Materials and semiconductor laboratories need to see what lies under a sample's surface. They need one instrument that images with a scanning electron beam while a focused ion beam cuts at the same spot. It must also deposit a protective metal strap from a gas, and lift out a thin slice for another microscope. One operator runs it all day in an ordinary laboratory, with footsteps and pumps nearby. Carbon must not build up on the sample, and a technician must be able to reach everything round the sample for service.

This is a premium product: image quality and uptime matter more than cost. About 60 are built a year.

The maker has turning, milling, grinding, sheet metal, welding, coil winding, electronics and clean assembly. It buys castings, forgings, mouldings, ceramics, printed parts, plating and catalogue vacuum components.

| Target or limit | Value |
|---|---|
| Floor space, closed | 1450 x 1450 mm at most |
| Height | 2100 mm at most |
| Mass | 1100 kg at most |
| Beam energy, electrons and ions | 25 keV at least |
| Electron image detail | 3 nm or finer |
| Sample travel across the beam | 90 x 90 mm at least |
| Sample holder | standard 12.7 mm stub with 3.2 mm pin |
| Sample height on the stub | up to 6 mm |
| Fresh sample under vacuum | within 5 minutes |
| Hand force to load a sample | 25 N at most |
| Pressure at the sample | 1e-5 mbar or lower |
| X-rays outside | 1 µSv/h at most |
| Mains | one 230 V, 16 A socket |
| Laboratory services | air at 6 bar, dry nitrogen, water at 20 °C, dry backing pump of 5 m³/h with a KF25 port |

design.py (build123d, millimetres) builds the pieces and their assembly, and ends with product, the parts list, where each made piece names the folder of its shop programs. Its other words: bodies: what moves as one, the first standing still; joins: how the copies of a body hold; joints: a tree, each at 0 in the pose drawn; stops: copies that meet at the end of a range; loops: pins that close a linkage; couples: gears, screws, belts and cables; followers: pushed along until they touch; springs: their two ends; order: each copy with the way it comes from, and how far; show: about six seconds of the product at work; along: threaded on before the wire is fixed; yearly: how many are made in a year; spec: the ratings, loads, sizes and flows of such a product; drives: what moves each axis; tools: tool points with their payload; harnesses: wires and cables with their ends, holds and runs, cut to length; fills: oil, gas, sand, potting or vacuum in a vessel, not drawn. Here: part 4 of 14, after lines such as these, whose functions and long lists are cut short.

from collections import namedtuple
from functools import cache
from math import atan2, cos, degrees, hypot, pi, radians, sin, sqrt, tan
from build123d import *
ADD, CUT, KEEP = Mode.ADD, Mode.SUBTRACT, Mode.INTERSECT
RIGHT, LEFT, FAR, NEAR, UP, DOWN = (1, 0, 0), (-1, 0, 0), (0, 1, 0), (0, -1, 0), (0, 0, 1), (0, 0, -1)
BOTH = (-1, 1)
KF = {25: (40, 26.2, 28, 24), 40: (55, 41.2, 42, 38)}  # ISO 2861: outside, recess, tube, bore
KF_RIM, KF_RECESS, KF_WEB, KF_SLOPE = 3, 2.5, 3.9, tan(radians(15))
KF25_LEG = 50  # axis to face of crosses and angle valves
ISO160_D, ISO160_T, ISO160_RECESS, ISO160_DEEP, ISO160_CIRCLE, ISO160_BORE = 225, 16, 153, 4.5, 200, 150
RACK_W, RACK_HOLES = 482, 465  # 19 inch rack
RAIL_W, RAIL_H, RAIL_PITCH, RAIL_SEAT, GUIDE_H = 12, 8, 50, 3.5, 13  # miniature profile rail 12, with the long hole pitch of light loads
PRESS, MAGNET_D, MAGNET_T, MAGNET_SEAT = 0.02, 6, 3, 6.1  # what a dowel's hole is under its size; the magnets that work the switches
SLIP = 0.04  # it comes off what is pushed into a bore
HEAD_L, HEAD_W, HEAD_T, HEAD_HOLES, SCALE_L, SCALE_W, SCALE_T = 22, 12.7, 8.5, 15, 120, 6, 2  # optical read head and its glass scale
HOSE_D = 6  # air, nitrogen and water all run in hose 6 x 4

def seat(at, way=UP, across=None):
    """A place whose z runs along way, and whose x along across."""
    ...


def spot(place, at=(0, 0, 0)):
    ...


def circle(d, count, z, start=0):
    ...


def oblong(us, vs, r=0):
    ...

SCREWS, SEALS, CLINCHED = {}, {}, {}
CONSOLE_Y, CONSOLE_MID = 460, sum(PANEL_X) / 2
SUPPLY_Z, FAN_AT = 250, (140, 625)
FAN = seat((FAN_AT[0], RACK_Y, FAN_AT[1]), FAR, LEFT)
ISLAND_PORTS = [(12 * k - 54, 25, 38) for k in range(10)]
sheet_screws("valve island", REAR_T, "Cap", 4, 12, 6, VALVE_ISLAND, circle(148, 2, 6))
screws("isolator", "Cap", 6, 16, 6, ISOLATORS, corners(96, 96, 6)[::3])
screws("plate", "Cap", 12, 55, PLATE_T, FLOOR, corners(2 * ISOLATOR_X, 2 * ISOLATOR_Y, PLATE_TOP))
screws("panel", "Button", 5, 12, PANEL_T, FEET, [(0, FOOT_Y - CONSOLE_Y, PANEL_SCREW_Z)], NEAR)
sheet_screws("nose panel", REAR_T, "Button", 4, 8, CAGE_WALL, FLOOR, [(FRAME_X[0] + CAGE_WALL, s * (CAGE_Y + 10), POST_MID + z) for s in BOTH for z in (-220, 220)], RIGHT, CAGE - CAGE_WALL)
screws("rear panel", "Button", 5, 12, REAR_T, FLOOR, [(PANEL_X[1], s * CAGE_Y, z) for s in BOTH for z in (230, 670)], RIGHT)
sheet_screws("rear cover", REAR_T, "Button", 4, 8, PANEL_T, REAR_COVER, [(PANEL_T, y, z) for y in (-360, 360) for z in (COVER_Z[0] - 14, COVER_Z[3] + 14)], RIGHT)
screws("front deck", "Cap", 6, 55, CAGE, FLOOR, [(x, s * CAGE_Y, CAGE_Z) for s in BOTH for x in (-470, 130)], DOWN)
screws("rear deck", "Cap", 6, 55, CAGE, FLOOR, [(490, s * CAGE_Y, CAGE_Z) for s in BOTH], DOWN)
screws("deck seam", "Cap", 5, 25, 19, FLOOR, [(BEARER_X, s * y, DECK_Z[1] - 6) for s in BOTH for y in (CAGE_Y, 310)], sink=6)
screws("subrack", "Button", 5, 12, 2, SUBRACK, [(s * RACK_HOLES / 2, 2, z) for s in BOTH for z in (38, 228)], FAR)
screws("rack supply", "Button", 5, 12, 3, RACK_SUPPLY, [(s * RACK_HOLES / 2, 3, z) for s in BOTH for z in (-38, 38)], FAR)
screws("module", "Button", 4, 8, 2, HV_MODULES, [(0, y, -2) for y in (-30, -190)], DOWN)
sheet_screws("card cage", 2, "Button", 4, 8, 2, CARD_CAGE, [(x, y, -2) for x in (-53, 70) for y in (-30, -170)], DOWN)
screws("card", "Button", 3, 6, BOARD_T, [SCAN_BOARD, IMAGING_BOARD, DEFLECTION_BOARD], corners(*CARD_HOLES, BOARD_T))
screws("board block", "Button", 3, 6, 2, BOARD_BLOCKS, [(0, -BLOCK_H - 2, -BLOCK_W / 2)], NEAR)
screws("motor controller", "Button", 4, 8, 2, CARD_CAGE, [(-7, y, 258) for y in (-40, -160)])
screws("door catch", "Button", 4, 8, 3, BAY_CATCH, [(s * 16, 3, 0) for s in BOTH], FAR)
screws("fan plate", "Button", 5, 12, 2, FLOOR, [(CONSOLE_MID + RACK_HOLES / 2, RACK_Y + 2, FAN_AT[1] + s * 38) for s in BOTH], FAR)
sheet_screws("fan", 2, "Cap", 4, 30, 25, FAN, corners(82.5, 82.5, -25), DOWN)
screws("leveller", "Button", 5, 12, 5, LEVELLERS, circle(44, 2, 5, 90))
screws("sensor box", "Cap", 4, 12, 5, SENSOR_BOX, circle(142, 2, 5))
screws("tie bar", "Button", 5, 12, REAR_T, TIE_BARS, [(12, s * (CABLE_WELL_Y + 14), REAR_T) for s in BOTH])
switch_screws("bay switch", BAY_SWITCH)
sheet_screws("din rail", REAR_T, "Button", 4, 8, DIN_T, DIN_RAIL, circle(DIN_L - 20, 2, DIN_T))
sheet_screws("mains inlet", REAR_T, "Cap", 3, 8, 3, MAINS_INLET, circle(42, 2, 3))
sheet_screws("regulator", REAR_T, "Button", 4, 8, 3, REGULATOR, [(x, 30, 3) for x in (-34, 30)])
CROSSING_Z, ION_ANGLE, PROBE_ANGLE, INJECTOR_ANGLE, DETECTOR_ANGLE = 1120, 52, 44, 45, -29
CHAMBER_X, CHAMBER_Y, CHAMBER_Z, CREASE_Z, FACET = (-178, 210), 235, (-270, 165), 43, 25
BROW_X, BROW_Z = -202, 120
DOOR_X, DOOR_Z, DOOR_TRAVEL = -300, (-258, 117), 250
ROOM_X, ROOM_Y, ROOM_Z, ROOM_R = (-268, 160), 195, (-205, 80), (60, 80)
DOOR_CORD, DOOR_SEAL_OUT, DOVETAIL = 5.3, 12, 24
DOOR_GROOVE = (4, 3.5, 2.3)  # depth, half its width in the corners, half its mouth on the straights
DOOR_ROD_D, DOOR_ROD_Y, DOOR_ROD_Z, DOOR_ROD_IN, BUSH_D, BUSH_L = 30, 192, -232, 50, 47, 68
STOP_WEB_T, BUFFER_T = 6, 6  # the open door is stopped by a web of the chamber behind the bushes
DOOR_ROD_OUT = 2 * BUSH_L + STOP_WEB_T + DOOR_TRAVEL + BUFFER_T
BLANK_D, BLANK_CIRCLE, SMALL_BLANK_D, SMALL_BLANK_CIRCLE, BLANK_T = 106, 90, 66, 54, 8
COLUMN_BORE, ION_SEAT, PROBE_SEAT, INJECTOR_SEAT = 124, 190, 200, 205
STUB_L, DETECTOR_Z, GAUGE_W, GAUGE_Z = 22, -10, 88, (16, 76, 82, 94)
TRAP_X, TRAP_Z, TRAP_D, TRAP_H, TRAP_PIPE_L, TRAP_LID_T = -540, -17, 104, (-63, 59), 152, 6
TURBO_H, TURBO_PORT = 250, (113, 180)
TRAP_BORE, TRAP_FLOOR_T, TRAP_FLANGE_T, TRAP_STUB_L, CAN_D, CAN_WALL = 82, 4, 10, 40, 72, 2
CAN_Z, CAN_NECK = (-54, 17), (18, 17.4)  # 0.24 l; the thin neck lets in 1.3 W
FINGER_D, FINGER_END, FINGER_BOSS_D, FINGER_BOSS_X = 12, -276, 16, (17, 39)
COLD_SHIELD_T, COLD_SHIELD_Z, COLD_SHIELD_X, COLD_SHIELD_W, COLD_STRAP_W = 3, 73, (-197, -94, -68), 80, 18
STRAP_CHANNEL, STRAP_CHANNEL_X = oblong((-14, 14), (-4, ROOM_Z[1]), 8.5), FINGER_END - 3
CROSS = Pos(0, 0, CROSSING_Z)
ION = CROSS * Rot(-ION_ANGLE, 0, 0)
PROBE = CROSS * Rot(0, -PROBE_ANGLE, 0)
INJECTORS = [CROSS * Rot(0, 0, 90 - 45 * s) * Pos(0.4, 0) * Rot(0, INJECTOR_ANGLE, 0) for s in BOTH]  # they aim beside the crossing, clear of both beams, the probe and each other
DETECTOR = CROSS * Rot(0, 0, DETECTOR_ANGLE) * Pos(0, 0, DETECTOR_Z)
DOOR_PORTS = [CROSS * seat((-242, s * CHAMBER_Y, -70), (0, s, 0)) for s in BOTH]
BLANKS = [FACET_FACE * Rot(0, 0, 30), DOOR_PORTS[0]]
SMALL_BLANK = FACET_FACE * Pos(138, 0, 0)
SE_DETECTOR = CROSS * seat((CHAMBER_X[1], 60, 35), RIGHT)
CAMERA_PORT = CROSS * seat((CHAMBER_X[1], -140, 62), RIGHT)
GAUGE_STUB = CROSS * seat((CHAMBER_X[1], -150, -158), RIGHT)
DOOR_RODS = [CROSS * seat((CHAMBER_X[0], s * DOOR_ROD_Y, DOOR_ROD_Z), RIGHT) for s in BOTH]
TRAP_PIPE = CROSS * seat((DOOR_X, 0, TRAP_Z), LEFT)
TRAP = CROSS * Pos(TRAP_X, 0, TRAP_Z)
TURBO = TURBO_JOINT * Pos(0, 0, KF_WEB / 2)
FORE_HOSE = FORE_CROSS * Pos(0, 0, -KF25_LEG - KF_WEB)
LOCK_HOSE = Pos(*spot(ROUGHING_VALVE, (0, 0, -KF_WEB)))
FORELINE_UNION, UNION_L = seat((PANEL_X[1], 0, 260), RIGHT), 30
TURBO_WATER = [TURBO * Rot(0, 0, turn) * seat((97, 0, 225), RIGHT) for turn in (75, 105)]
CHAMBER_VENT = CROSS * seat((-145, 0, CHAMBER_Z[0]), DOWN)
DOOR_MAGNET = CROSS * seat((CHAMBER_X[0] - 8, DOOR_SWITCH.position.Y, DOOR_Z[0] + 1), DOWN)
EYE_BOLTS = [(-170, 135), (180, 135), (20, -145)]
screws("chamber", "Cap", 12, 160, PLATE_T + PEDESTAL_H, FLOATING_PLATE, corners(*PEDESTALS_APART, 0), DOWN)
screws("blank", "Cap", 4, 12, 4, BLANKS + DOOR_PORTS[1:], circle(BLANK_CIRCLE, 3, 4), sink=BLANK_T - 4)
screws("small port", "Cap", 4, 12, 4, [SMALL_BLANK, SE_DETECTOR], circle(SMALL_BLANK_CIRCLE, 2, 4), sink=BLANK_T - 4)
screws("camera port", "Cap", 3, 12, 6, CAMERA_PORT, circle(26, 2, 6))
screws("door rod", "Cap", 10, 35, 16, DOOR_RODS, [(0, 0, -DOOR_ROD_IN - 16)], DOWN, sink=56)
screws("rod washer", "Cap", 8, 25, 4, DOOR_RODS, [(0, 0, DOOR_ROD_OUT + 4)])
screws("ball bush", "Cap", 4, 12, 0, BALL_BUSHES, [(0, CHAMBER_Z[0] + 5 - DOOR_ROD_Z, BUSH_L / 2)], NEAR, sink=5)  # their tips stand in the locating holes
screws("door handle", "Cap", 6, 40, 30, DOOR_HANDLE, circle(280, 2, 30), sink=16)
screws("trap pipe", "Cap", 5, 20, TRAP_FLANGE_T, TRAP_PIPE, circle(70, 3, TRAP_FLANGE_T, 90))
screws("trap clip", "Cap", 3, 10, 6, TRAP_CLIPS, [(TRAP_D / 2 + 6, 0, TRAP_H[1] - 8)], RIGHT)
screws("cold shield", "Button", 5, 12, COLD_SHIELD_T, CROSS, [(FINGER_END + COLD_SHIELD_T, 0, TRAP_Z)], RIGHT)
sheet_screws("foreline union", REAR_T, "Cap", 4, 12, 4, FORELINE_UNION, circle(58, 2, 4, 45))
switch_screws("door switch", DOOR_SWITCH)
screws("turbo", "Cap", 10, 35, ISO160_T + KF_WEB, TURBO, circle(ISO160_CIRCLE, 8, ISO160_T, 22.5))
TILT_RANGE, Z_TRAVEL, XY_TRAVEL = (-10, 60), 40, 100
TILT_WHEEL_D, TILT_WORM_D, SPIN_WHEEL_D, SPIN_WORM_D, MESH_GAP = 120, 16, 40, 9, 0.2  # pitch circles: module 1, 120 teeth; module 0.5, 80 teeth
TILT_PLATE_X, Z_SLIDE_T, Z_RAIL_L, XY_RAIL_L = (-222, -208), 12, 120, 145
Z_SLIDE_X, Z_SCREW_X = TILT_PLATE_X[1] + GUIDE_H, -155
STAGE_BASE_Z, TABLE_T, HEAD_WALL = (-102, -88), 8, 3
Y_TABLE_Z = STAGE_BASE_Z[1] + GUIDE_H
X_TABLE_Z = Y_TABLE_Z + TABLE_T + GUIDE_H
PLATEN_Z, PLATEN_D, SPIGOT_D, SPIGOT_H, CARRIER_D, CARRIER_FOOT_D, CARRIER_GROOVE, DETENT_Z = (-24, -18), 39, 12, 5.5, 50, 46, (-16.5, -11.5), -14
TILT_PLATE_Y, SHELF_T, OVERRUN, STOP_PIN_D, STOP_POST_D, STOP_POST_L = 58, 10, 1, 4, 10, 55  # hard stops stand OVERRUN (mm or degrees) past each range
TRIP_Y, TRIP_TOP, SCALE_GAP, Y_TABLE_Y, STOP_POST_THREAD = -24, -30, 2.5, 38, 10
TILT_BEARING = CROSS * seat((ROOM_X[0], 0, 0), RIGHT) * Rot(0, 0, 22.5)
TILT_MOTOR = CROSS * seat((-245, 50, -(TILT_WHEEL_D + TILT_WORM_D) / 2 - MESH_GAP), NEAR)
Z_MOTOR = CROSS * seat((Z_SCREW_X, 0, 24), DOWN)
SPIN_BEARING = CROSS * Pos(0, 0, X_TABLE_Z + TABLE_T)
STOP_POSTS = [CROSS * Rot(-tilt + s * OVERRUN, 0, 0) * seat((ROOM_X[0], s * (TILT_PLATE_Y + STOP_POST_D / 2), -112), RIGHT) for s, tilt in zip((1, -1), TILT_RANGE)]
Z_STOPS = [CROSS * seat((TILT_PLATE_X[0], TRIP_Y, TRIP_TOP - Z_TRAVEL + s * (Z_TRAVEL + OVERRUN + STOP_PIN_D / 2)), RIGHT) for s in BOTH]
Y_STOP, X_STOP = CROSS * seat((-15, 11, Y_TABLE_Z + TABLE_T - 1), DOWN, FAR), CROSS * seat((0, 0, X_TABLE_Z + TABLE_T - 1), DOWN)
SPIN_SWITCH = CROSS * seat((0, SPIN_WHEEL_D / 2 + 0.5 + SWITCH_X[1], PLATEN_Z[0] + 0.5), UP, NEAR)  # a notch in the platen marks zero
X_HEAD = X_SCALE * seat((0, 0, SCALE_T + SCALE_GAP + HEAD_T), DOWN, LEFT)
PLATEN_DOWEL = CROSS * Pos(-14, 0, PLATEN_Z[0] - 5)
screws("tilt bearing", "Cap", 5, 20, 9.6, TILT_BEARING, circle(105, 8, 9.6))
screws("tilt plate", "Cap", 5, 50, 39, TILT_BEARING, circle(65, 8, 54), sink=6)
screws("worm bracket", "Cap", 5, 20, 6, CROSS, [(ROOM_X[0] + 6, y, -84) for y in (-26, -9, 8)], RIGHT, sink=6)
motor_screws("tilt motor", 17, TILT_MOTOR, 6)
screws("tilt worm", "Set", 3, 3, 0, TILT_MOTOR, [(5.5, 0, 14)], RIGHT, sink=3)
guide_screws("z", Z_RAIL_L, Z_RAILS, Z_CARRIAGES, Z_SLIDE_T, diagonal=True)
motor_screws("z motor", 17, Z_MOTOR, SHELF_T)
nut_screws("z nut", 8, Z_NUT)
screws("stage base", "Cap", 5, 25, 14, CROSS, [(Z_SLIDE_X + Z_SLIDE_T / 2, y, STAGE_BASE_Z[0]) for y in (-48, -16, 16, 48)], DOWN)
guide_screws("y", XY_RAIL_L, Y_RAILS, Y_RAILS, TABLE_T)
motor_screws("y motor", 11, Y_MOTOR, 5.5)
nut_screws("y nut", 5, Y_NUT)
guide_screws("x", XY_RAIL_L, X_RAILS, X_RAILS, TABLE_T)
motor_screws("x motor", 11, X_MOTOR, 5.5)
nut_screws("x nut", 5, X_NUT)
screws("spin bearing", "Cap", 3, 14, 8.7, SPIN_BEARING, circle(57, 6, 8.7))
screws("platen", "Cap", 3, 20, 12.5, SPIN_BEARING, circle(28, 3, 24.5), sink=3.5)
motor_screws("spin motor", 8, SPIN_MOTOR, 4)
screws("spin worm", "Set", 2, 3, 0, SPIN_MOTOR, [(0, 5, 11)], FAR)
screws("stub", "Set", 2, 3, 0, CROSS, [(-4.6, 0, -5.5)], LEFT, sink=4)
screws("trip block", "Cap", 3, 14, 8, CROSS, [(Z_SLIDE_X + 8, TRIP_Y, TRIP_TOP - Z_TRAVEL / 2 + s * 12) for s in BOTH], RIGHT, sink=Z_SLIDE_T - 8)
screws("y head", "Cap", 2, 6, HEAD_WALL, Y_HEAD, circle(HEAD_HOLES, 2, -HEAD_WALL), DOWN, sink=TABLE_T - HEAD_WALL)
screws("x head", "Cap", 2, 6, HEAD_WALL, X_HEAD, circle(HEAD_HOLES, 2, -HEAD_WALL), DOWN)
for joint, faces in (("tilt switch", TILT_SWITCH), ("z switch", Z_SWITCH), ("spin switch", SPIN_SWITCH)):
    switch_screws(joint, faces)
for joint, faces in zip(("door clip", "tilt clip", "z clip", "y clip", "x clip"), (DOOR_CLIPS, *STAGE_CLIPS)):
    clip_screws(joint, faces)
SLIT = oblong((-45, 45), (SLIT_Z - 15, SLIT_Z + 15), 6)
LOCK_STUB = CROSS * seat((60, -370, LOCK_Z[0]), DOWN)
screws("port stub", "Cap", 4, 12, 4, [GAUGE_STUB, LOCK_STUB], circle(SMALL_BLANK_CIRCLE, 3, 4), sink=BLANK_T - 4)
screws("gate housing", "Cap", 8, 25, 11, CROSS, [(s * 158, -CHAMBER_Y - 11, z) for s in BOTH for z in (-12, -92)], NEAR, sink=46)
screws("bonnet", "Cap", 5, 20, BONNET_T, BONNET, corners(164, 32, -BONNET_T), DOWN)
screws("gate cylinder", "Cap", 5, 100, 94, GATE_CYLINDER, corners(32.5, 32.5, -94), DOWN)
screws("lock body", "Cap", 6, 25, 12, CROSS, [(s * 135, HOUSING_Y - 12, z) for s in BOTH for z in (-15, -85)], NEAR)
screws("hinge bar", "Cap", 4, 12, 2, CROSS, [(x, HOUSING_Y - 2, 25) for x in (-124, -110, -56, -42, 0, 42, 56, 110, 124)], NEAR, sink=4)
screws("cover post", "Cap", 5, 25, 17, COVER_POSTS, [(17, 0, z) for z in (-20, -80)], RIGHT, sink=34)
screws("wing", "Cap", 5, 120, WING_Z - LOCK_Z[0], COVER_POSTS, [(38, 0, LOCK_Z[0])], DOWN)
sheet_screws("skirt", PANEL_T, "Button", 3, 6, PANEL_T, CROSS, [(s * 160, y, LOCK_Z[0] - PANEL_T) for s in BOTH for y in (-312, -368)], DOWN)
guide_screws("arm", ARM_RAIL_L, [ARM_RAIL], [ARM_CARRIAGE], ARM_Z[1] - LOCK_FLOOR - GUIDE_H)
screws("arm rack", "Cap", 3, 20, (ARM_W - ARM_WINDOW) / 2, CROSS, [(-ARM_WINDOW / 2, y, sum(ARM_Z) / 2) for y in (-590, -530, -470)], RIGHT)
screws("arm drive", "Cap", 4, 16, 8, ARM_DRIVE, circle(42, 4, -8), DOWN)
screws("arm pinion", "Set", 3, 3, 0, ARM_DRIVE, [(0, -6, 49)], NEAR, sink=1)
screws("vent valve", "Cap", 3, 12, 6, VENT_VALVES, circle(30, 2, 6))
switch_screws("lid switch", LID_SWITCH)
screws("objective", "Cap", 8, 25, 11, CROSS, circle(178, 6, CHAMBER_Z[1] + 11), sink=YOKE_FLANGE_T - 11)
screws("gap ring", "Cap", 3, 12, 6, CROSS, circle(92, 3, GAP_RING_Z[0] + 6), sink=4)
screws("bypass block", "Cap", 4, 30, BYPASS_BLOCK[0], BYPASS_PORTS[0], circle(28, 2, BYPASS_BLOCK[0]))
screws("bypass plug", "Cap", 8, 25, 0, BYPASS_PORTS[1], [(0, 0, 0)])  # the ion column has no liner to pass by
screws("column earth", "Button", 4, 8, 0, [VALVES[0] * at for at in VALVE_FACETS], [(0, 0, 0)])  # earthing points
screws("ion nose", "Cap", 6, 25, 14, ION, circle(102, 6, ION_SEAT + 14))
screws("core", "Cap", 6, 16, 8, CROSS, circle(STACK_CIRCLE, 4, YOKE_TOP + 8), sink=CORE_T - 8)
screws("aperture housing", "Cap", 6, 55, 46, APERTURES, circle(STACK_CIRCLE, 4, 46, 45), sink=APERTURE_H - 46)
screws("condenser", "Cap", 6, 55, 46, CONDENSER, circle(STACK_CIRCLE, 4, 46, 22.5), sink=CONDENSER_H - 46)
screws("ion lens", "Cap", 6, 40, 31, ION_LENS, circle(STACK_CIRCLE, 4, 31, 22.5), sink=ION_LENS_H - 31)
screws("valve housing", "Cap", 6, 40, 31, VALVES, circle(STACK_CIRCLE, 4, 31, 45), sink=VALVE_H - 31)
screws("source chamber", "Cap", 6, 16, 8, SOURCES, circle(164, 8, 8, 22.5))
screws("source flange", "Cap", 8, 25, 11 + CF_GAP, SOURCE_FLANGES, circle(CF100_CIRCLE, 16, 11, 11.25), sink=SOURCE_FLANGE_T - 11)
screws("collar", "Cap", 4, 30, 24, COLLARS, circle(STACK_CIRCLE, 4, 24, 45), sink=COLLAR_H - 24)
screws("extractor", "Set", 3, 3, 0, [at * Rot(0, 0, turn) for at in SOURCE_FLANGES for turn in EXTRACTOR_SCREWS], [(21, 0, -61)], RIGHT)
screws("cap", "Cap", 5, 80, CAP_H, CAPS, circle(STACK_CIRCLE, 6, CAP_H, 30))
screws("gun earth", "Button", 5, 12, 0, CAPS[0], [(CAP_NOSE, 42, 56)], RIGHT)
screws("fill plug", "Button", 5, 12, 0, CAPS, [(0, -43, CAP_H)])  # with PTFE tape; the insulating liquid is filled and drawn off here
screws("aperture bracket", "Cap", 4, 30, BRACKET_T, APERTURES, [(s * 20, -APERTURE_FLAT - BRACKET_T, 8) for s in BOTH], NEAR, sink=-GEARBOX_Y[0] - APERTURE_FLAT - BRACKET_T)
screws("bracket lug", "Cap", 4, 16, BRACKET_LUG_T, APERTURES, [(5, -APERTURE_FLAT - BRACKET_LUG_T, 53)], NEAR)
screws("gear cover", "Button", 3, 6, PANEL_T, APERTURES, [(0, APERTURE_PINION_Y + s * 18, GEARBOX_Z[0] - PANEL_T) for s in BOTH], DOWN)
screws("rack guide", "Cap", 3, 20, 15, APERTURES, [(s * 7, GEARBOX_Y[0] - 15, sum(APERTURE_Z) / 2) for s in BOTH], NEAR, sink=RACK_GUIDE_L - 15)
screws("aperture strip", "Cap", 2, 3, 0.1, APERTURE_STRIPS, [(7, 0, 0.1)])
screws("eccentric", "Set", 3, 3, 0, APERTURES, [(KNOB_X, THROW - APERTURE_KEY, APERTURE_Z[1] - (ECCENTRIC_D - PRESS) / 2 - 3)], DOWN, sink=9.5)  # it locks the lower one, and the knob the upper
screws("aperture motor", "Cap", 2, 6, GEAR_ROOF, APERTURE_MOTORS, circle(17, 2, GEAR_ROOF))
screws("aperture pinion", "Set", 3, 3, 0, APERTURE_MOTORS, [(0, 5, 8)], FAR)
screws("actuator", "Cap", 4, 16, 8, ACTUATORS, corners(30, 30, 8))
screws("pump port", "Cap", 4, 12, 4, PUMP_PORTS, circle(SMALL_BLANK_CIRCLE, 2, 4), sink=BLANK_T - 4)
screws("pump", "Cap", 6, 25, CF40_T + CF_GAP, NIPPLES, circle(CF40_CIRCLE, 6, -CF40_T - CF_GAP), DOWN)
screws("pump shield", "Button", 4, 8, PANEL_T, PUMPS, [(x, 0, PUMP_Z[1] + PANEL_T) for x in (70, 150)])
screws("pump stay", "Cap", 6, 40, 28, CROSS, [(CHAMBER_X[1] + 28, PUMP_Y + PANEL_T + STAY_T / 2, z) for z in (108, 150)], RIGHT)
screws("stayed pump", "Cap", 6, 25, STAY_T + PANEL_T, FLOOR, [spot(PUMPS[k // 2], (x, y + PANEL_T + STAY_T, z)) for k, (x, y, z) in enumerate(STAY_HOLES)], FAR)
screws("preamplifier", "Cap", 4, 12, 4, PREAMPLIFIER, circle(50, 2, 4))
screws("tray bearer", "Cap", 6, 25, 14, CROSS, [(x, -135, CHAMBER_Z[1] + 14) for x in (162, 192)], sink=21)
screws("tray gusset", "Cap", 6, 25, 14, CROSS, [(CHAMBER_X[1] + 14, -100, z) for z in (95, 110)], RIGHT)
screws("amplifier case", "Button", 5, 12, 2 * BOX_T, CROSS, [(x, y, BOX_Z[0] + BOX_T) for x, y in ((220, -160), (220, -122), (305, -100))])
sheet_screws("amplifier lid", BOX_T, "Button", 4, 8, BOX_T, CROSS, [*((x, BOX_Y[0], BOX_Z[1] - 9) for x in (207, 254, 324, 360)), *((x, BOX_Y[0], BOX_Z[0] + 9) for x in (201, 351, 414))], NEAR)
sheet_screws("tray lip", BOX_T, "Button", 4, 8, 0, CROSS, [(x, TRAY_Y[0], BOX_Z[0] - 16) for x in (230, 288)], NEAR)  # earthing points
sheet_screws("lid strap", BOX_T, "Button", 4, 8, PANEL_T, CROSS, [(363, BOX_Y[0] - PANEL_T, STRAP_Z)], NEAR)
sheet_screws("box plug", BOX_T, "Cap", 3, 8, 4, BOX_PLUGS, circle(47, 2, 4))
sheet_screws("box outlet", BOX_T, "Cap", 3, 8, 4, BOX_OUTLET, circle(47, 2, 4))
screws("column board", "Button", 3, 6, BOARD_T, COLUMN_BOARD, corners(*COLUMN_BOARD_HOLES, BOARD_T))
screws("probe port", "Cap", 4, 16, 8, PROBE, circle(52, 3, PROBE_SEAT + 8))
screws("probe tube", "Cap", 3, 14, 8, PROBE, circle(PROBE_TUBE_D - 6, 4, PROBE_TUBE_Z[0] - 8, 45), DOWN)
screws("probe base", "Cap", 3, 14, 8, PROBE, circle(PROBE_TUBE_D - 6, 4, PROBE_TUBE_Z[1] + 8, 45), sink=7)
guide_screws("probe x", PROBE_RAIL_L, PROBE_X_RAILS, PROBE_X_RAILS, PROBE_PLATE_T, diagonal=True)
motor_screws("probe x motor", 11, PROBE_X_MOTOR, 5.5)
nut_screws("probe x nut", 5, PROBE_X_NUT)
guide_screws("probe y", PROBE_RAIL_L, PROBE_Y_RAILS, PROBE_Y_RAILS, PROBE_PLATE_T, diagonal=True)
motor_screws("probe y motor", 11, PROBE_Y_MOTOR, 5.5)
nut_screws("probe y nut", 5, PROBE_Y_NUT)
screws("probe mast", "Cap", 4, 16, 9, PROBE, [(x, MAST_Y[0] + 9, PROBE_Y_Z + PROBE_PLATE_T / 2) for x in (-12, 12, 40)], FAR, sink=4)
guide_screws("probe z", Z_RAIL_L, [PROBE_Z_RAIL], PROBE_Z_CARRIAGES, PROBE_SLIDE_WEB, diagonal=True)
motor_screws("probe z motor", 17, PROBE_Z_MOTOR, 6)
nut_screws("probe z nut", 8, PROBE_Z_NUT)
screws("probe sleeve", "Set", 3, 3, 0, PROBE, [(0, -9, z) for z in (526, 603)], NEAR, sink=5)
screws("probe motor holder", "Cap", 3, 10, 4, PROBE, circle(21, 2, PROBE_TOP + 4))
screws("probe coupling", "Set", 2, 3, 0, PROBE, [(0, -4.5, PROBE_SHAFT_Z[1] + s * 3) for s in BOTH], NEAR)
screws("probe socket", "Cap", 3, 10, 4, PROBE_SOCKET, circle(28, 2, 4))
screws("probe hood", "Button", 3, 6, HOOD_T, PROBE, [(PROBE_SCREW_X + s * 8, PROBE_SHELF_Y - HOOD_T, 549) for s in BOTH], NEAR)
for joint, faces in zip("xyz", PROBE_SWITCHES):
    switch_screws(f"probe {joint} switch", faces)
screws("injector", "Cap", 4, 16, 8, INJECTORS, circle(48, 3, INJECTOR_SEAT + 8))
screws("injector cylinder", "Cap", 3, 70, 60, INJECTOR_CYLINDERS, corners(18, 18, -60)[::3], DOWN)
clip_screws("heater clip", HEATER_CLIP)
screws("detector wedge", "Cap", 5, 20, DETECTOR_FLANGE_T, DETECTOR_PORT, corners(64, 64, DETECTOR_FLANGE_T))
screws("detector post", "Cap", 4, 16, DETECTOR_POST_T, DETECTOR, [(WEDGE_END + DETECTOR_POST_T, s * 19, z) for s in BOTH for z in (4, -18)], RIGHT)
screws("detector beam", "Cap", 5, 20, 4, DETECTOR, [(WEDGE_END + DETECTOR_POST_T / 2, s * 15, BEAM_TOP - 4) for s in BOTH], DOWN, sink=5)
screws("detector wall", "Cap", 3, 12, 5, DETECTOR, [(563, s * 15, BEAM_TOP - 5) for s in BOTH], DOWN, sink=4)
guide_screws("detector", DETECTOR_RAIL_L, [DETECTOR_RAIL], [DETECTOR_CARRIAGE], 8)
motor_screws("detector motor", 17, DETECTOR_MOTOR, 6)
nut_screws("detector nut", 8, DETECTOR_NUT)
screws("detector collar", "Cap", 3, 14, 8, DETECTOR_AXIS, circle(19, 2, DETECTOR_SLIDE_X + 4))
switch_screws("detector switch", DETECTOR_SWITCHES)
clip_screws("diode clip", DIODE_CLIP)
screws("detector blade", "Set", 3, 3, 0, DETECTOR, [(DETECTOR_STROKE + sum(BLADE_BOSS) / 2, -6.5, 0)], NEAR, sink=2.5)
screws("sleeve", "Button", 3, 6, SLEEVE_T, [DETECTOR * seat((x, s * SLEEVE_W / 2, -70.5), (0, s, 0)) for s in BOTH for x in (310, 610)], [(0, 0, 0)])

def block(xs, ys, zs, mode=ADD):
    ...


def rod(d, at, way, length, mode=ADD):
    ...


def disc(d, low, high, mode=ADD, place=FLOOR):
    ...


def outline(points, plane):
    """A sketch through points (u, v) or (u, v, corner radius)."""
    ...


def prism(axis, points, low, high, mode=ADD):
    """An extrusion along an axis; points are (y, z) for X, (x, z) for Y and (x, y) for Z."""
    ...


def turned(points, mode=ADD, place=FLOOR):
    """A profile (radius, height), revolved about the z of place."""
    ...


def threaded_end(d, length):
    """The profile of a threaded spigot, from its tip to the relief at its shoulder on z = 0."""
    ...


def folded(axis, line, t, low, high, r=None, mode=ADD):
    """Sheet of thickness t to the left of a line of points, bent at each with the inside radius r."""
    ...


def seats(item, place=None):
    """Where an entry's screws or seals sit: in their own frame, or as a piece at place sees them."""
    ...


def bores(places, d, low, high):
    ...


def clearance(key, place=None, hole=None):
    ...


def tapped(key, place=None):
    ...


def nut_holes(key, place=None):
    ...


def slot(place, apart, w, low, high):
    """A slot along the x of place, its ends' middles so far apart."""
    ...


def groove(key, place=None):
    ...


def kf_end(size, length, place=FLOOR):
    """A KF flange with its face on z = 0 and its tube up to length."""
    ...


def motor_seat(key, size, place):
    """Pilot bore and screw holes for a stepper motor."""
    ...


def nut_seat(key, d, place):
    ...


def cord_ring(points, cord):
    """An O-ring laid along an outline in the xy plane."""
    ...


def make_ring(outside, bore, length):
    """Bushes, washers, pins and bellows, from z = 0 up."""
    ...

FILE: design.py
def make_valve_island():
    with BuildPart() as island:
        block((-80, 80), (-25, 25), (0, 6))
        block((-66, 66), (-25, 25), (6, 55))
        bores([seat(p, FAR) for p in ISLAND_PORTS], HOSE_D, -8, 0)
        clearance("valve island")
    return island.part


def make_fan_plate():
    with BuildPart() as plate:
        prism("Z", oblong((FAN_AT[0] - CONSOLE_MID - RACK_W / 2, 52), (-52, 52), 3), 0, 2)
        with BuildSketch():
            for r in (43, 34, 25):
                Circle(r)
                Circle(r - 6, mode=CUT)
            for turn in (45, -45):
                Rectangle(100, 4, rotation=turn, mode=CUT)
        extrude(amount=2, mode=CUT)  # guard rings
        nut_holes("fan")
        clearance("fan plate", FAN)
    return plate.part


def make_fan_frame():
    with BuildPart() as frame:
        prism("Z", oblong((-46, 46), (-46, 46), 5), -25, 0)
        disc(88, -25, 0, CUT)
        block((-45, 45), (-1.5, 1.5), (-25, -22))
        block((-1.5, 1.5), (-45, 45), (-25, -22))
        turned([(0, -25), (18.5, -25), (18.5, -22), (4, -22), (4, -6), (0, -6)])
        clearance("fan")
    return frame.part


def make_fan_rotor():
    with BuildPart() as rotor:
        turned([(4.03, -21.5), (18.5, -21.5), (18.5, -2), (0, -2), (0, -6), (4.03, -6)])
        with Locations(*(Rot(0, 0, k * 360 / 7) * Pos(29, 0, -12) * Rot(35, 0, 0) for k in range(7))):
            Box(26, 17, 1.2)
    return rotor.part


# ---- Chamber and door
def faceted(low, high, out=0):
    """The section of chamber and door between two heights."""
    lean = lambda z: CHAMBER_Y + out - max(z - CREASE_Z, 0) * tan(radians(FACET))
    side = [(lean(z), z) for z in (low, CREASE_Z, high) if z >= low]
    return side + [(-y, z) for y, z in side[::-1]]


def room(out=0):
    y, low, high = ROOM_Y + out, ROOM_Z[0] - out, ROOM_Z[1] + out
    return [(-y, low, ROOM_R[0] + out), (y, low, ROOM_R[0] + out), (y, high, ROOM_R[1] + out), (-y, high, ROOM_R[1] + out)]


def room_corners():
    """Middle (y, z), radius and first angle of each corner of the room."""
    return [(s * (ROOM_Y - ROOM_R[k]), ROOM_Z[k] - BOTH[k] * ROOM_R[k], ROOM_R[k], turn) for s, k, turn in ((1, 1, 0), (-1, 1, 90), (-1, 0, 180), (1, 0, 270))]


def door_groove_runs():
    """The straights of the door's groove are dovetails, which keep the O-ring: axis, section and ends of each."""
    deep, _, mouth = DOOR_GROOVE
    section = lambda at: [(CHAMBER_X[0] + x, at + s * (mouth + x * tan(radians(DOVETAIL)))) for x, s in ((0, -1), (deep, -1), (deep, 1), (0, 1))]
    return [*(("Y", section(z + s * DOOR_SEAL_OUT), (r - ROOM_Y, ROOM_Y - r)) for s, z, r in zip(BOTH, ROOM_Z, ROOM_R)),
            *(("Z", section(s * (ROOM_Y + DOOR_SEAL_OUT)), (ROOM_Z[0] + ROOM_R[0], ROOM_Z[1] - ROOM_R[1])) for s in BOTH)]


def port(place, d, deep):
    disc(d, -deep, 0, CUT, CROSS.inverse() * place)


def make_chamber():
    local = CROSS.inverse()
    with BuildPart() as chamber:
        prism("X", faceted(*CHAMBER_Z), *CHAMBER_X)
        for along, section, span in door_groove_runs():
            prism(along, section, *span, CUT)
        for y, z, r, turn in room_corners():
            bend = Pos(CHAMBER_X[0], y, z) * Rot(turn, 0, 0)
            revolve(outline(oblong((0, DOOR_GROOVE[0]), [r + DOOR_SEAL_OUT + s * DOOR_GROOVE[1] for s in BOTH]), Plane(bend)), Axis(bend.position, RIGHT), 90, mode=CUT)
        prism("X", faceted(BROW_Z, CHAMBER_Z[1]), BROW_X, CHAMBER_X[0])
        prism("X", room(), CHAMBER_X[0], ROOM_X[1], CUT)
        disc(COLUMN_BORE, 0, CHAMBER_Z[1], CUT)
        for place, bore, face, level in [(ION, 70, 120, ION_SEAT), (PROBE, 30, 68, PROBE_SEAT), *((at, 16, 62, INJECTOR_SEAT) for at in INJECTORS)]:
            turned([(0, 0), (bore / 2, 0), (bore / 2, level), (face / 2, level), (face / 2, 300), (0, 300)], CUT, local * place)
        disc(ISO160_BORE, CHAMBER_Z[0], 0, CUT)
        disc(ISO160_RECESS, CHAMBER_Z[0], CHAMBER_Z[0] + ISO160_DEEP, CUT)  # ISO-F160
        prism("Y", SLIT, -CHAMBER_Y, 0, CUT)
        disc(36, 0, 260, CUT, local * DETECTOR * Rot(0, 90, 0))
        for place, d, deep in ((BLANKS[0], 64, 70), (SMALL_BLANK, 30, 70), (SE_DETECTOR, 30, 55), (CAMERA_PORT, 8, 55), (GAUGE_STUB, 24, 55), (CHAMBER_VENT, 7, 70)):
            port(place, d, deep)
        for place in DOOR_RODS:
            disc(BUSH_D, 0, 2 * BUSH_L, CUT, local * place)
            disc(DOOR_ROD_D + 1, 0, CHAMBER_X[1] - CHAMBER_X[0], CUT, local * place)
            disc(44, 2 * BUSH_L + STOP_WEB_T, CHAMBER_X[1] - CHAMBER_X[0], CUT, local * place)
        bores(seats(SCREWS["ball bush"], CROSS), 8, 0, SCREWS["ball bush"].sink)
        tapped("ball bush", CROSS)
        for key in ("blank", "small port", "camera port", "port stub", "objective", "ion nose", "probe port", "injector", "detector wedge", "vent valve"):
            tapped(key, CROSS)
            groove(key, CROSS)
        for key in ("chamber", "turbo", "gate housing", "tray bearer", "tray gusset", "pump stay", "preamplifier", "door switch", "heater clip"):
            tapped(key, CROSS)
        bores([Pos(x, y, CHAMBER_Z[1]) for x, y in EYE_BOLTS], 12, -22, 0)  # M12 for eye bolts
        bores([Pos(x, y, CHAMBER_Z[1]) for x, y in EYE_BOLTS], 10.25, -26, 0)
    return chamber.part


def make_chamber_door():
    with BuildPart() as door:
        prism("X", faceted(*DOOR_Z), DOOR_X, CHAMBER_X[0])
        chamfer(door.faces().sort_by(Axis.X)[0].edges() + door.faces().sort_by(Axis.X)[-1].edges(), 1.5)
        prism("X", room(), ROOM_X[0], CHAMBER_X[0], CUT)
        port(TILT_BEARING, 90, 4)
        port(TRAP_PIPE, KF[40][3], 35)
        for place in DOOR_PORTS:
            port(place, 66, 45)
        for place in DOOR_RODS:
            port(place, DOOR_ROD_D, DOOR_ROD_IN)
        clearance("door rod", CROSS)
        for key in ("blank", "trap pipe"):
            groove(key, CROSS)
        for key in ("blank", "trap pipe", "door handle", "tilt bearing", "worm bracket", "door clip"):
            tapped(key, CROSS)
        for place in STOP_POSTS:
            port(place, 6, STOP_POST_THREAD + 1.5)  # M6
            port(place, 5, STOP_POST_THREAD + 3.5)
        prism("X", STRAP_CHANNEL, STRAP_CHANNEL_X, ROOM_X[0], CUT)  # the cold shield's strap passes behind the tilt bearing
        for d, deep in ((12, 22), (10.25, 26)):
            rod(d, (-282, 0, DOOR_Z[1]), DOWN, deep, CUT)  # M12 for an eye bolt
        disc(MAGNET_SEAT, 0, MAGNET_T, CUT, CROSS.inverse() * DOOR_MAGNET)
    return door.part


def make_door_seal():
    with BuildPart() as seal:
        cord_ring(room(DOOR_SEAL_OUT), DOOR_CORD)
    return seal.part


def make_door_rod():
    with BuildPart() as guide:
        disc(DOOR_ROD_D, -DOOR_ROD_IN, DOOR_ROD_OUT)
        chamfer(guide.edges().filter_by(GeomType.CIRCLE), 1)
        tapped("door rod")
        tapped("rod washer")
    return guide.part


def make_ball_bush():
    with BuildPart() as bush:
        turned(oblong(((DOOR_ROD_D + SLIP) / 2, BUSH_D / 2), (0.2, BUSH_L)))
        bores(SCREWS["ball bush"].seats, 4.1, -SCREWS["ball bush"].length - 0.5, 0)  # locating hole
    return bush.part


def make_door_handle():
    with BuildPart() as handle:
        prism("X", oblong((-12, 12), (34, 46), 3), -170, 170)
        for x, y, _ in circle(280, 2, 0):
            rod(18, (x, y, 0), UP, 35)
        clearance("door handle")
    return handle.part


def port_flange(d, key):
    turned([(0, 0), (d / 2, 0), (d / 2, BLANK_T - 1), (d / 2 - 1, BLANK_T), (0, BLANK_T)])
    clearance(key)


def make_port_blank():
    with BuildPart() as blank:
        port_flange(BLANK_D, "blank")
    return blank.part


def make_small_blank():
    with BuildPart() as blank:
        port_flange(SMALL_BLANK_D, "small port")
    return blank.part


def make_stage_feedthrough():
    with BuildPart() as feedthrough:
        port_flange(BLANK_D, "blank")
        for y in (-11, 11):
            prism("Z", oblong((-27, 27), (y - 6.5, y + 6.5), 2), BLANK_T, BLANK_T + 6)  # D-sub 25
    return feedthrough.part


def make_electron_detector():
    with BuildPart() as detector:
        port_flange(SMALL_BLANK_D, "small port")
        turned([(0, -135), (8, -135), (13, -125), (13, 0), (20, 0), (20, 110), (7, 110), (7, 116), (0, 116)])
    return detector.part


def make_chamber_camera():
    with BuildPart() as camera:
        turned([(0, -64), (3.8, -64), (3.8, 0), (17, 0), (17, 6), (5, 6), (5, 16), (0, 16)])
        split(bisect_by=Plane(origin=(0, 0, -60), z_dir=(-1, 0, 1)))  # its window looks at the crossing
        clearance("camera port")
    return camera.part


def make_port_stub():
    with BuildPart() as stub:
        port_flange(SMALL_BLANK_D, "port stub")
        disc(KF[25][3], 0, BLANK_T, CUT)
        kf_end(25, STUB_L - 1, seat((0, 0, STUB_L), DOWN))  # KF25
    return stub.part


def make_chamber_gauge():
    low, high, lid, tip = GAUGE_Z
    with BuildPart() as gauge:
        block((-GAUGE_W / 2, GAUGE_W / 2), (-GAUGE_W / 2, GAUGE_W / 2), (low, high))  # the magnet's yoke
        chamfer(gauge.edges().filter_by(Axis.Z), 22)
        chamfer(gauge.edges().group_by(Axis.Z)[0] + gauge.edges().group_by(Axis.Z)[-1], 1.5)
        kf_end(25, low + 1)
        turned([(0, high), (40, high), (40, lid, 2), (14, lid), (14, lid + 4), (7, lid + 4), (7, tip), (0, tip)])
        for at in circle(66, 4, lid, 45):
            rod(7, at, UP, 2.5)  # the lid's screws
    return gauge.part


# ---- Cold trap
def make_trap_flange():
    with BuildPart() as flange:
        turned([(KF[40][3] / 2, 0), (42, 0), (42, TRAP_FLANGE_T), (KF[40][2] / 2 + 0.05, TRAP_FLANGE_T), (KF[40][2] / 2 + 0.05, 2), (KF[40][3] / 2, 2)])
        clearance("trap pipe")
    return flange.part


def make_trap_pipe():
    with BuildPart() as pipe:
        kf_end(40, TRAP_PIPE_L - 2, seat((0, 0, TRAP_PIPE_L), DOWN))  # KF40
    return pipe.part


def make_trap_stub():
    with BuildPart() as stub:
        kf_end(40, TRAP_STUB_L)  # KF40
    return stub.part


def make_trap_vessel():
    r, bore, (low, high) = TRAP_D / 2, TRAP_BORE / 2, TRAP_H
    with BuildPart() as vessel:
        turned([(bore + 2, low), (r, low, 3), (r, high), (bore, high), (bore, low + TRAP_FLOOR_T), (bore + 2, low + TRAP_FLOOR_T)])
        rod(KF[40][3], (0, 0, 0), RIGHT, r, CUT)
        rod(KF[40][2] + 0.1, (DOOR_X - TRAP_PIPE_L - KF_WEB - TRAP_STUB_L - TRAP_X, 0, 0), RIGHT, 20, CUT)
        groove("trap lid")
        tapped("trap clip", TRAP)
    return vessel.part


def make_trap_floor():
    return make_ring(TRAP_BORE + 3.6, 0, TRAP_FLOOR_T)


def make_trap_lid():
    with BuildPart() as lid:
        turned([(CAN_NECK[0] / 2 + 0.05, -3), (TRAP_BORE / 2 - 0.1, -3), (TRAP_BORE / 2 - 0.1, 0), (50, 0), (50, TRAP_LID_T, 2), (CAN_NECK[0] / 2 + 0.05, TRAP_LID_T)])
    return lid.part


def make_can_neck():
    return make_ring(*CAN_NECK, TRAP_H[1] + TRAP_LID_T + CAN_WALL - CAN_Z[1])


def make_can_cover():
    return make_ring(CAN_D - 2 * CAN_WALL - 0.1, CAN_NECK[0] + 0.1, CAN_WALL)


def make_nitrogen_can():  # of copper, so that the finger stays cold at any level
    r, (low, high) = CAN_D / 2, CAN_Z
    with BuildPart() as can:
        turned([(0, low), (r, low, 2), (r, high), (r - CAN_WALL, high), (r - CAN_WALL, low + CAN_WALL), (0, low + CAN_WALL)])
        rod(FINGER_BOSS_D + 0.1, (0, 0, 0), RIGHT, r, CUT)
    return can.part


def make_finger_boss():  # its inner end stands in the nitrogen
    inner, outer = FINGER_BOSS_X
    with BuildPart() as boss:
        turned([(0, inner), (FINGER_BOSS_D / 2, inner), (FINGER_BOSS_D / 2, outer), (4, outer), (4, outer - 14), (3.375, outer - 14), (3.375, outer - 17), (0, outer - 17)])  # M8
    return boss.part


def make_cold_finger():  # it reaches through the pipe and the door's wall
    root, tip = FINGER_BOSS_X[1], FINGER_END - TRAP_X
    with BuildPart() as finger:
        turned([*((r, root - z) for r, z in threaded_end(8, 12)), (FINGER_D / 2, root), (FINGER_D / 2, tip), (0, tip)])
        tapped("cold shield", TRAP * Rot(0, 90, 0))
    return finger.part


def make_cold_shield():
    """It rises from the cold finger and spreads under the chamber's roof, over the stage and to both sides of the probe."""
    (root, fork, tip), strap, half, foot = COLD_SHIELD_X, COLD_STRAP_W / 2, COLD_SHIELD_W / 2, FINGER_END + COLD_SHIELD_T
    side = [(FINGER_END, strap), (root - 30, strap, 10), (root, half, 10), (tip, half, 6), (tip, 16, 4), (fork, 16, 10)]
    with BuildPart() as shield:
        folded("Y", [(foot, TRAP_Z - strap), (foot, COLD_SHIELD_Z), (tip, COLD_SHIELD_Z)], COLD_SHIELD_T, -half, half)
        prism("Z", side + [(x, -y, *r) for x, y, *r in side[::-1]], *ROOM_Z, KEEP)
        prism("Z", oblong((Z_SCREW_X - 24, Z_SCREW_X + 24), (-24, 24), 3), *ROOM_Z, CUT)  # the Z motor lifts out through it
        clearance("cold shield")
    return shield.part


def make_trap_cap():
    with BuildPart() as cap:
        turned([(1.5, -15), (CAN_NECK[1] / 2 - 0.3, -15), (CAN_NECK[1] / 2 - 0.3, 0), (26, 0), (26, 37, 2), (6, 37), (6, 55, 1), (1.5, 55)])
    return cap.part


def make_trap_clip():
    r, top = TRAP_D / 2, TRAP_H[1] + TRAP_LID_T
    with BuildPart() as clip:
        prism("Y", [(r, 12), (r + 3, 12), (r + 9, 30), (r + 6, 44), (r + 6, top + 2, 3), (r - 8, top + 2), (r - 8, top), (r, top)], -6, 6)
        clearance("trap clip")
    return clip.part


# ---- Pumping line
def make_turbo_case():
    with BuildPart() as case:
        turned([(0, TURBO_H), (85, TURBO_H), (85, 125), (79.5, 125), (79.5, ISO160_T), (ISO160_D / 2, ISO160_T), (ISO160_D / 2, 0), (ISO160_RECESS / 2, 0),
                (ISO160_RECESS / 2, ISO160_DEEP), (75.5, ISO160_DEEP), (75.5, 125), (10.03, 125), (10.03, 200), (0, 200)])
        block((-50, 50), (-105, -70), (135, TURBO_H))  # drive electronics
        kf_end(25, 35, seat((TURBO_PORT[0], 0, TURBO_PORT[1]), LEFT))
        for at in TURBO_WATER:
            turned([(0, -14), (6.5, -14), (6.5, 0), (3, 0), (3, -10), (0, -10)], ADD, TURBO.inverse() * at)
        rod(KF[25][3], (45, 0, TURBO_PORT[1]), RIGHT, 60, CUT)
        rod(20, (58, 0, 120), UP, TURBO_PORT[1] - 120, CUT)
        clearance("turbo")
    return case.part


def make_turbo_rotor():
    with BuildPart() as rotor:
        turned([(0, 12), (30, 12), (30, 124.95), (10, 124.95), (10, 199), (0, 199)])
        with Locations(*(Rot(0, 0, a * 30 + 10 * k) * Pos(50, 0, 20 + 30 * k) * Rot(40, 0, 0) for k in range(3) for a in range(12))):
            Box(47, 16, 1.5)
    return rotor.part


def make_angle_valve():
    with BuildPart() as valve:
        block((-21.5, 21.5), (-21.5, 21.5), (28, 80))
        turned([(0, 80), (20.5, 80), (20.5, 161), (5, 161), (5, 167), (0, 167)])
        kf_end(25, 30)
        kf_end(25, 30, seat((KF25_LEG, 0, KF25_LEG), LEFT))
        disc(KF[25][3], 10, 36, CUT)
        disc(32, 34, 68, CUT)
        rod(KF[25][3], (0, 0, KF25_LEG), RIGHT, 40, CUT)
    return valve.part


def make_foreline_cross():
    with BuildPart() as cross:
        Box(32, 32, 32)
        for way in (UP, DOWN, NEAR, FAR):
            kf_end(25, KF25_LEG - 15, seat(Vector(way) * -KF25_LEG, way))
            rod(KF[25][3], Vector(way) * 12, way, 10, CUT)
        Box(26, 26, 26, mode=CUT)
    return cross.part


def make_pirani_gauge():
    with BuildPart() as gauge:
        kf_end(25, 29)
        prism("Z", oblong((-16.5, 16.5), (-16.5, 16.5), 4), 28, 85)
    return gauge.part


def vacuum_hose(start, *points):
    """A KF25 hose from the place start along points; its corrugations are left out"""
    line = [Vector()] + [Vector(p) - start.position for p in points]
    ways = [(line[1] - line[0]).normalized(), (line[-2] - line[-1]).normalized()]
    with BuildLine(mode=Mode.PRIVATE) as path:
        FilletPolyline(line[0] + ways[0] * 12, *line[1:-1], line[-1] + ways[1] * 12, radius=38)
    with BuildSketch(Plane(origin=line[0] + ways[0] * 12, z_dir=ways[0]), mode=Mode.PRIVATE) as section:
        Circle(13.5)
        Circle(13, mode=CUT)
    sweep(section.sketch, path.line)
    kf_end(25, 13, Location(Plane(origin=line[0], z_dir=ways[0])))
    kf_end(25, 13, Location(Plane(origin=line[-1], z_dir=ways[1])))

def make_foreline_hose():
    end = spot(FORELINE_UNION, (0, 0, -UNION_L - KF_WEB))
    with BuildPart() as hose:
        vacuum_hose(FORE_HOSE, (FORE_HOSE.position.X, 0, end[2]), end)
    return hose.part


def make_lock_hose():
    (_, y0, z0), (x, y, z) = spot(LOCK_HOSE), spot(LOCK_STUB, (0, 0, STUB_L + KF_WEB))
    with BuildPart() as hose:
        vacuum_hose(LOCK_HOSE, (x, y0, z0), (x, -258, z0), (x, -258, 865), (x, y, 905), (x, y, z))
    return hose.part


def make_foreline_union():
    with BuildPart() as union:
        turned(oblong((KF[25][3] / 2, 36), (0, 4)))
        for s in BOTH:
            kf_end(25, UNION_L + 1, seat((0, 0, s * UNION_L), (0, 0, -s)))  # KF25
        clearance("foreline union")
    return union.part


# ---- Stage
def set_screw_hole(key):
    joint = SCREWS[key]
    bores(joint.seats, joint.d, -joint.length - 1, joint.sink)


def make_tilt_wheel():
    with BuildPart() as wheel:
        turned([(25, 15), (40, 15), (40, 17), (TILT_WHEEL_D / 2, 17), (TILT_WHEEL_D / 2, 29), (40, 29), (40, TILT_PLATE_X[0] - ROOM_X[0]), (25, TILT_PLATE_X[0] - ROOM_X[0])])
        clearance("tilt plate")
    return wheel.part


def make_tilt_worm():
    with BuildPart() as worm:
        turned([(2.5, 8), (TILT_WORM_D / 2, 8), (TILT_WORM_D / 2, 70), (5.5, 72), (5.5, 93.9), (4, 93.9), (4, 100), (0, 100), (0, 21), (2.5, 21)])
        set_screw_hole("tilt worm")
    return worm.part


def make_worm_bracket():
    back = ROOM_X[0] - TILT_MOTOR.position.X
    with BuildPart() as bracket:
        prism("X", [(-23, 0), (21, 0), (21, 6), (4, 6, 7), (4, 88, 7), (12, 88), (12, 100), (-23, 100), (-23, 34), (-8, 34, 3.5), (-8, 6, 3.5), (-23, 6)], back, back + 12)
        block((back, 21), (-23, 21), (0, 6))
        block((back, 12), (-23, 12), (88, 100))
        disc(12 - PRESS, 88, 100, CUT)
        motor_seat("tilt motor", 17, TILT_MOTOR)
        clearance("worm bracket", TILT_MOTOR)
        tapped("tilt switch", TILT_MOTOR)
    return bracket.part


def stop_holes(*places):
    bores([CROSS.inverse() * at for at in places], STOP_PIN_D - PRESS, -1, 14)


def stop_slot(pin):
    """The slot in which the stop pin of the table above runs."""
    slot(CROSS.inverse() * pin, XY_TRAVEL + 2 * OVERRUN - 1, STOP_PIN_D + 1, GUIDE_H, 25)


def make_tilt_plate():
    y, top = TILT_PLATE_Y, Z_MOTOR.position.Z - CROSSING_Z
    with BuildPart() as plate:
        prism("X", [(-y, -118, 5), (y, -118, 5), (y, 10), (30, 42), (-30, 42), (-y, 10)], *TILT_PLATE_X)
        block((TILT_PLATE_X[0], Z_SCREW_X + 22), (-22, 22), (top - SHELF_T, top))  # shelf for the Z motor
        prism("X", [(-25, -25, 24), (25, -25, 24), (25, 12, 9), (-25, 12, 9)], *TILT_PLATE_X, CUT)  # window for the cold finger
        clearance("tilt plate", CROSS)
        for key in ("z rail", "z switch", "tilt clip"):
            tapped(key, CROSS)
        motor_seat("z motor", 17, CROSS)
        stop_holes(*Z_STOPS)
    return plate.part


def make_trip_block():
    with BuildPart() as trip:
        block((TILT_PLATE_X[1] + 1, Z_SLIDE_X), (TRIP_Y - 4, TRIP_Y + 4), (TRIP_TOP - Z_TRAVEL, TRIP_TOP))
        tapped("trip block")
    return trip.part


def make_stop_post():
    r = STOP_POST_D / 2
    with BuildPart() as post:
        turned([*((x, -z) for x, z in threaded_end(6, STOP_POST_THREAD)), (r, 0), (r, STOP_POST_L), (0, STOP_POST_L)])  # M6
        block((-1, 1), (-r, r), (STOP_POST_L - 1.5, STOP_POST_L), CUT)  # for the driver
    return post.part


def make_glass_scale():
    with BuildPart() as strip:
        block((-SCALE_L / 2, SCALE_L / 2), (-SCALE_W / 2, SCALE_W / 2), (0, SCALE_T))
    return strip.part


def make_read_head():
    with BuildPart() as head:
        prism("Z", oblong((-HEAD_L / 2, HEAD_L / 2), (-HEAD_W / 2, HEAD_W / 2), 1), 0, HEAD_T)
        block((-4, 4), (-3, 3), (HEAD_T - 0.5, HEAD_T), CUT)  # window
        bores([Pos(p) for p in circle(HEAD_HOLES, 2, 0)], 2, 0, 5)
    return head.part


def make_z_slide():
    with BuildPart() as slide:
        prism("X", [(-62, STAGE_BASE_Z[1]), (62, STAGE_BASE_Z[1]), (62, -3, 5), (-62, -3, 5)], Z_SLIDE_X, Z_SLIDE_X + Z_SLIDE_T)
        block((Z_SLIDE_X, Z_SCREW_X + 11), (-13, 13), (-22, -12))
        clearance("z carriage", CROSS)
        clearance("trip block")
        nut_seat("z nut", 8, CROSS)
        tapped("stage base", CROSS)
    return slide.part


def make_stage_base():
    with BuildPart() as base:
        prism("Z", [(Z_SLIDE_X, -62), (-130, -62, 20), (-70, -76), (111, -76, 10), (111, 80), (-70, 80), (-130, 62, 20), (Z_SLIDE_X, 62)], *STAGE_BASE_Z)
        block((81, 111), (74.5, 80), (STAGE_BASE_Z[1], -58))
        prism("Z", oblong((-150, -70), (-35, 35), 12), *STAGE_BASE_Z, CUT)
        clearance("stage base", CROSS)
        tapped("y rail", CROSS)
        tapped("z clip", CROSS)
        stop_slot(Y_STOP)
        motor_seat("y motor", 11, CROSS)
    return base.part


def make_y_table():
    y, top, wall = Y_TABLE_Y, Y_TABLE_Z + TABLE_T, (-80, -74.5)
    with BuildPart() as table:
        prism("Z", [(wall[0], -y, 5), (75, -y, 5), (75, -4, 7), (107, -4), (107, 4), (75, 4, 7), (75, y, 5), (wall[1], y, 3.5), (wall[1], 95), (wall[0], 95)], Y_TABLE_Z, top)
        block(wall, (41, 95), (top, -46))  # for the X motor
        block((85, 107), (-4, 4), (-82, Y_TABLE_Z))  # for the Y nut
        for key in ("y carriage", "y head"):
            clearance(key, CROSS)
        for key in ("x rail", "y clip"):
            tapped(key, CROSS)
        nut_seat("y nut", 5, CROSS)
        motor_seat("x motor", 11, CROSS)
        stop_holes(Y_STOP)
        stop_slot(X_STOP)
    return table.part


def make_x_table():
    top, head = X_TABLE_Z + TABLE_T, X_HEAD.position.Y
    side = [(11, head - HEAD_WALL), (11, -40.5, 7), (40, -40.5, 3), (40, 40.5, 3), (4, 40.5, 7), (4, 80)]
    with BuildPart() as table:
        prism("Z", side + [(-x, *rest) for x, *rest in side[::-1]], X_TABLE_Z, top)
        block((-4, 4), (45, 67), (-70, X_TABLE_Z))  # for the X nut
        block((-11, 11), (head - HEAD_WALL, head), (-76, X_TABLE_Z))  # for the read head
        block((14, 35.5), (35, 39), (top, -17))  # for the spin motor
        block((-4, 4), (37, 46), (top, SPIN_SWITCH.position.Z - CROSSING_Z))
        disc(44, top - 1, top, CUT)
        for key in ("x carriage", "x head"):
            clearance(key, CROSS)
        for key in ("spin bearing", "spin switch", "x clip"):
            tapped(key, CROSS)
        nut_seat("x nut", 5, CROSS)
        motor_seat("spin motor", 8, CROSS)
        stop_holes(X_STOP)
    return table.part


def make_spin_wheel():
    with BuildPart() as wheel:
        turned([(8, 12), (18, 12), (18, 15), (SPIN_WHEEL_D / 2, 15), (SPIN_WHEEL_D / 2, 22), (8, 22)])
        disc(3.02, -0.5, 5, CUT, SPIN_BEARING.inverse() * PLATEN_DOWEL)
        clearance("platen")
    return wheel.part


def make_spin_worm():
    with BuildPart() as worm:
        turned([(2, 7), (SPIN_WORM_D / 2, 7), (SPIN_WORM_D / 2, 47), (0, 47), (0, 16), (2, 16)])
        set_screw_hole("spin worm")
    return worm.part


def make_platen():
    """The carrier's detent balls ride over the spigot's cone and draw it down on the flank beneath."""
    (low, high), r = PLATEN_Z, SPIGOT_D / 2 - 0.02
    with BuildPart() as platen:
        turned([(0, low - 3), (7.98, low - 3), (7.98, low), (PLATEN_D / 2, low), (PLATEN_D / 2, high), (r, high), (r, DETENT_Z - 1.5), (r - 0.5, DETENT_Z - 1.5), (r - 0.5, DETENT_Z + 0.14),
                (r, DETENT_Z + 0.64), (r, DETENT_Z + 0.8), (r - 0.4, high + SPIGOT_H), (0, high + SPIGOT_H)])
        clearance("platen", CROSS)
        disc(3 - PRESS, 0, 12, CUT, CROSS.inverse() * PLATEN_DOWEL)
        rod(8, (0, PLATEN_D / 2 + 1, low), UP, high - low, CUT)  # zero mark
    return platen.part
